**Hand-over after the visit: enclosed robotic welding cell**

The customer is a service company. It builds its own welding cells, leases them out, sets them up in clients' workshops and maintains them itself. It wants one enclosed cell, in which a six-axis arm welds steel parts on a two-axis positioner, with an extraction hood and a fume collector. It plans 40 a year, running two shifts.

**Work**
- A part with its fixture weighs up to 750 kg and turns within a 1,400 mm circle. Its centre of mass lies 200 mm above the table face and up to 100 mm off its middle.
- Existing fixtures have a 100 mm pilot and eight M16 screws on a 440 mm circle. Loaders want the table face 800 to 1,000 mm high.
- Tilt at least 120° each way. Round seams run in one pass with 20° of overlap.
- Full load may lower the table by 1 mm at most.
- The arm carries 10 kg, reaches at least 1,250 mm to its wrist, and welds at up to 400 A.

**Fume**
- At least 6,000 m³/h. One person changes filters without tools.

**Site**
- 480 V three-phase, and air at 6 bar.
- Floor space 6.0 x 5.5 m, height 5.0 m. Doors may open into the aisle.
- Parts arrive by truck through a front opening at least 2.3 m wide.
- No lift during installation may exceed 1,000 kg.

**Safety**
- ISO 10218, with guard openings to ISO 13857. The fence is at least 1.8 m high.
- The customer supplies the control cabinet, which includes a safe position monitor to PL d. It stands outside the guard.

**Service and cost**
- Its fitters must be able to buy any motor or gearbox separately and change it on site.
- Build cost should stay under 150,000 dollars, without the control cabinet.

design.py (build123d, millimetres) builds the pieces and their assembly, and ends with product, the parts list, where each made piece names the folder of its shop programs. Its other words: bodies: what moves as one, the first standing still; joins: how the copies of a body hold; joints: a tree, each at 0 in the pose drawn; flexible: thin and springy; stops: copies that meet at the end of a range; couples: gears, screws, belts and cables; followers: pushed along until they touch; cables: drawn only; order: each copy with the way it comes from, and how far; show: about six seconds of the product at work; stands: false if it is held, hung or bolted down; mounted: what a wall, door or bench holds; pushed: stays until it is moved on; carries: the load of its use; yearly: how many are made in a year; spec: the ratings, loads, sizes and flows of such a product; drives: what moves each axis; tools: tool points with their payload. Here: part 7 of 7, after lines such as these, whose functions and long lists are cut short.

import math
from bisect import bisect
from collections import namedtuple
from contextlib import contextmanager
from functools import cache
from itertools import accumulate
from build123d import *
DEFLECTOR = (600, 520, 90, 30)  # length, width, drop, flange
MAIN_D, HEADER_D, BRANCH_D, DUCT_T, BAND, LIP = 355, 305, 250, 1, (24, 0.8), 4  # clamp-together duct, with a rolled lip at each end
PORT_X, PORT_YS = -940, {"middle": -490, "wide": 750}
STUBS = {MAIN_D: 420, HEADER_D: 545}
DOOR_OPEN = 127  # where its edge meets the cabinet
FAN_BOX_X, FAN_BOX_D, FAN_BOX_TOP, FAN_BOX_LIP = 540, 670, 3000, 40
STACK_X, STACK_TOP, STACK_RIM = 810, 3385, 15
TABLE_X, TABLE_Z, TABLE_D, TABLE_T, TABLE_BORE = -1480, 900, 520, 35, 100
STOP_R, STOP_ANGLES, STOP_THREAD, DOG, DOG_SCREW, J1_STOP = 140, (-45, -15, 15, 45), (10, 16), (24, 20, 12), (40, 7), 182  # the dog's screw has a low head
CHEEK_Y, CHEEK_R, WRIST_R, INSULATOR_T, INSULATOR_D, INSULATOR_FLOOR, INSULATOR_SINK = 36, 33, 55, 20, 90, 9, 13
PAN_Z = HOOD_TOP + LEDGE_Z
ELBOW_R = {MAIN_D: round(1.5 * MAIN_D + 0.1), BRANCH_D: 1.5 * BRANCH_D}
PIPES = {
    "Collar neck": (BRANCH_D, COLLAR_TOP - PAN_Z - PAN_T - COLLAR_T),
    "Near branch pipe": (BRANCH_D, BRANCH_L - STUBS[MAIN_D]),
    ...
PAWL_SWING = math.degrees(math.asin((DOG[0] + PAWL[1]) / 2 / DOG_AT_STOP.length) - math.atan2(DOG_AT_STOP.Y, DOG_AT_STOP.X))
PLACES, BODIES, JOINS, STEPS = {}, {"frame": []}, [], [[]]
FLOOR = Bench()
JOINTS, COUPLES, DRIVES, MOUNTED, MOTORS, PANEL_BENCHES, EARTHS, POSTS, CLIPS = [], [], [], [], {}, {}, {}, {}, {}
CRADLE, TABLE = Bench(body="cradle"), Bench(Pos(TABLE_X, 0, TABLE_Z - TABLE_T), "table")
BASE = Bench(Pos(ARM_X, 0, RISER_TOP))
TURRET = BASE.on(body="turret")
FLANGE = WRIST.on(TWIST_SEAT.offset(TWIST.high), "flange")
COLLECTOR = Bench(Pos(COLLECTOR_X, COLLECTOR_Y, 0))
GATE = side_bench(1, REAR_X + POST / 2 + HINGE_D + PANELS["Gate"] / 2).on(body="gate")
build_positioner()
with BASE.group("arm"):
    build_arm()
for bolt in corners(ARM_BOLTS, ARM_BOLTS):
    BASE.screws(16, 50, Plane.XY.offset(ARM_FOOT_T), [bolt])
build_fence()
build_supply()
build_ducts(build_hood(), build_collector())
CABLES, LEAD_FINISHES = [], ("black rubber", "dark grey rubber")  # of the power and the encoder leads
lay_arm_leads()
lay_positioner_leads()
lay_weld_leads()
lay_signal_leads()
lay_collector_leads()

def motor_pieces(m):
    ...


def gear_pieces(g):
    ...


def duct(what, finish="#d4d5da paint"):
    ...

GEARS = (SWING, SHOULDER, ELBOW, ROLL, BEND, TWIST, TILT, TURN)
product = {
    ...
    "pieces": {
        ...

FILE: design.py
        "Band 305": {"bought": "quick clamp band 305 with seal, clip", "material": "galvanised steel DX51D", "finish": "#77787c paint", "flexible": True, "grams": 305},
        **{piece: duct(f"pipe {d} with rolled lips, {length:.0f} long") for piece, (d, length) in PIPES.items() if not piece.endswith("neck")},
        **{f"Duct elbow {d}": duct(f"pressed elbow {d} with rolled lips, 90 degrees, R 1.5 D") for d in ELBOW_R},
        **{f"{part} {d}": duct(f"45 degree branch {d} to {BRANCH_D} with rolled lips") for d in STUBS for part in ("Lateral", "Stub")},
        "Duct reducer": duct("reducer 355 to 305 with rolled lips"),
        "Duct cap": duct("end cap 305 with a rolled lip"),
        **{piece: {"bought": f"ISO4762 {piece.split()[-1]}"} for piece in PLACES if piece.startswith("Cap screw")},
        **{piece: {"bought": f"ISO10642 {piece.split()[-1]}"} for piece in PLACES if piece.startswith("Sunk screw")},
        **{name: entry for g in GEARS for name, entry in {**gear_pieces(g), **motor_pieces(g.motor)}.items()},
    },
    "bodies": BODIES,
    "joins": JOINS,
    # Ranges are those of the bare arm. On this riser it could meet the positioner, the fence and its own torch: the safe position monitor, described with the cables, bars that
    "joints": sorted(JOINTS, key=lambda j: j["name"].endswith(("input", "motor"))),
    "stops": [{"joint": "gate", "at": 0, "between": ["Gate stile-1", "Gate stop-1"]}, {"joint": "gate", "at": 108, "between": ["Gate stile-2", "Hinge post-1"]},
              {"joint": "door", "at": 0, "between": ["Door liner-1", "Door gasket-1"]}, {"joint": "door", "at": DOOR_OPEN, "between": ["Collector door-1", "Cabinet front-1"]},
              *({"joint": "J1", "at": way * J1_STOP, "between": ["Stop pawl-1", "Stop yoke-1"]} for way in (-1, 1)),
              *({"joint": "pawl", "at": way * PAWL_SWING, "between": ["Stop pawl-1", "Stop yoke-1"]} for way in (-1, 1))],
    "followers": [{"joint": "pawl", "between": ["Stop pawl-1", "Stop dog-1"], "pushed": True}],
    "couples": COUPLES,
    "drives": DRIVES,
    "tools": [{"on": "Insulator-1", "at": FLANGE.point(0, 0, INSULATOR_T), "payload_kg": 10}, {"on": "Table-1", "at": TABLE.point(0, 0, TABLE_T), "payload_kg": 750}],
    "cables": CABLES,
    "order": STEPS[0],
    "show": [  # the workpiece and its fixture are the user's, and are not drawn
        {"move": {"J2": 100, "J3": -54, "J5": -51, "fan": 720}, "seconds": 1.1},  # the torch comes down to the table
        {"move": {"table": 240, "fan": 1800}, "seconds": 1.6, "steady": True},  # a round seam
        {"move": {"tilt": 35, "J1": 16, "J2": 98, "J3": -52, "J4": 64, "J5": -76, "J6": 52, "fan": 2520}, "seconds": 0.8},
        {"move": {"tilt": -35, "table": 120, "J1": -16, "J4": -64, "J6": -52, "fan": 3600}, "seconds": 1.3},  # a seam that the positioner keeps flat
        {"move": {"tilt": 0, "table": 60, "J1": -68, "J2": 87, "J3": -38, "J4": 0, "J5": -27, "J6": 0, "fan": 4320}, "seconds": 0.9},  # over the torch cleaner
        {"move": {"table": 0, "J1": 0, "J2": 0, "J3": 0, "J5": 0, "fan": 5040}, "seconds": 0.9},
    ],
    "stands": False,
    "mounted": MOUNTED,
    "carries": [{"on": ["Table-1"], "newtons": 7360}],
    "spec": {
        "grams": 2480000,
        "volts": 480,
        "flows": [{"of": "air", "in": [PORT_X + way * (DEFLECTOR[0] / 2 - 10), y, PAN_Z - DEFLECTOR[2] / 2], "out": COLLECTOR.point((FAN_BOX_X + STACK_X) / 2, 0, STACK_TOP - 20)}
                  for y in PORT_YS.values() for way in (-1, 1)],
    },
}
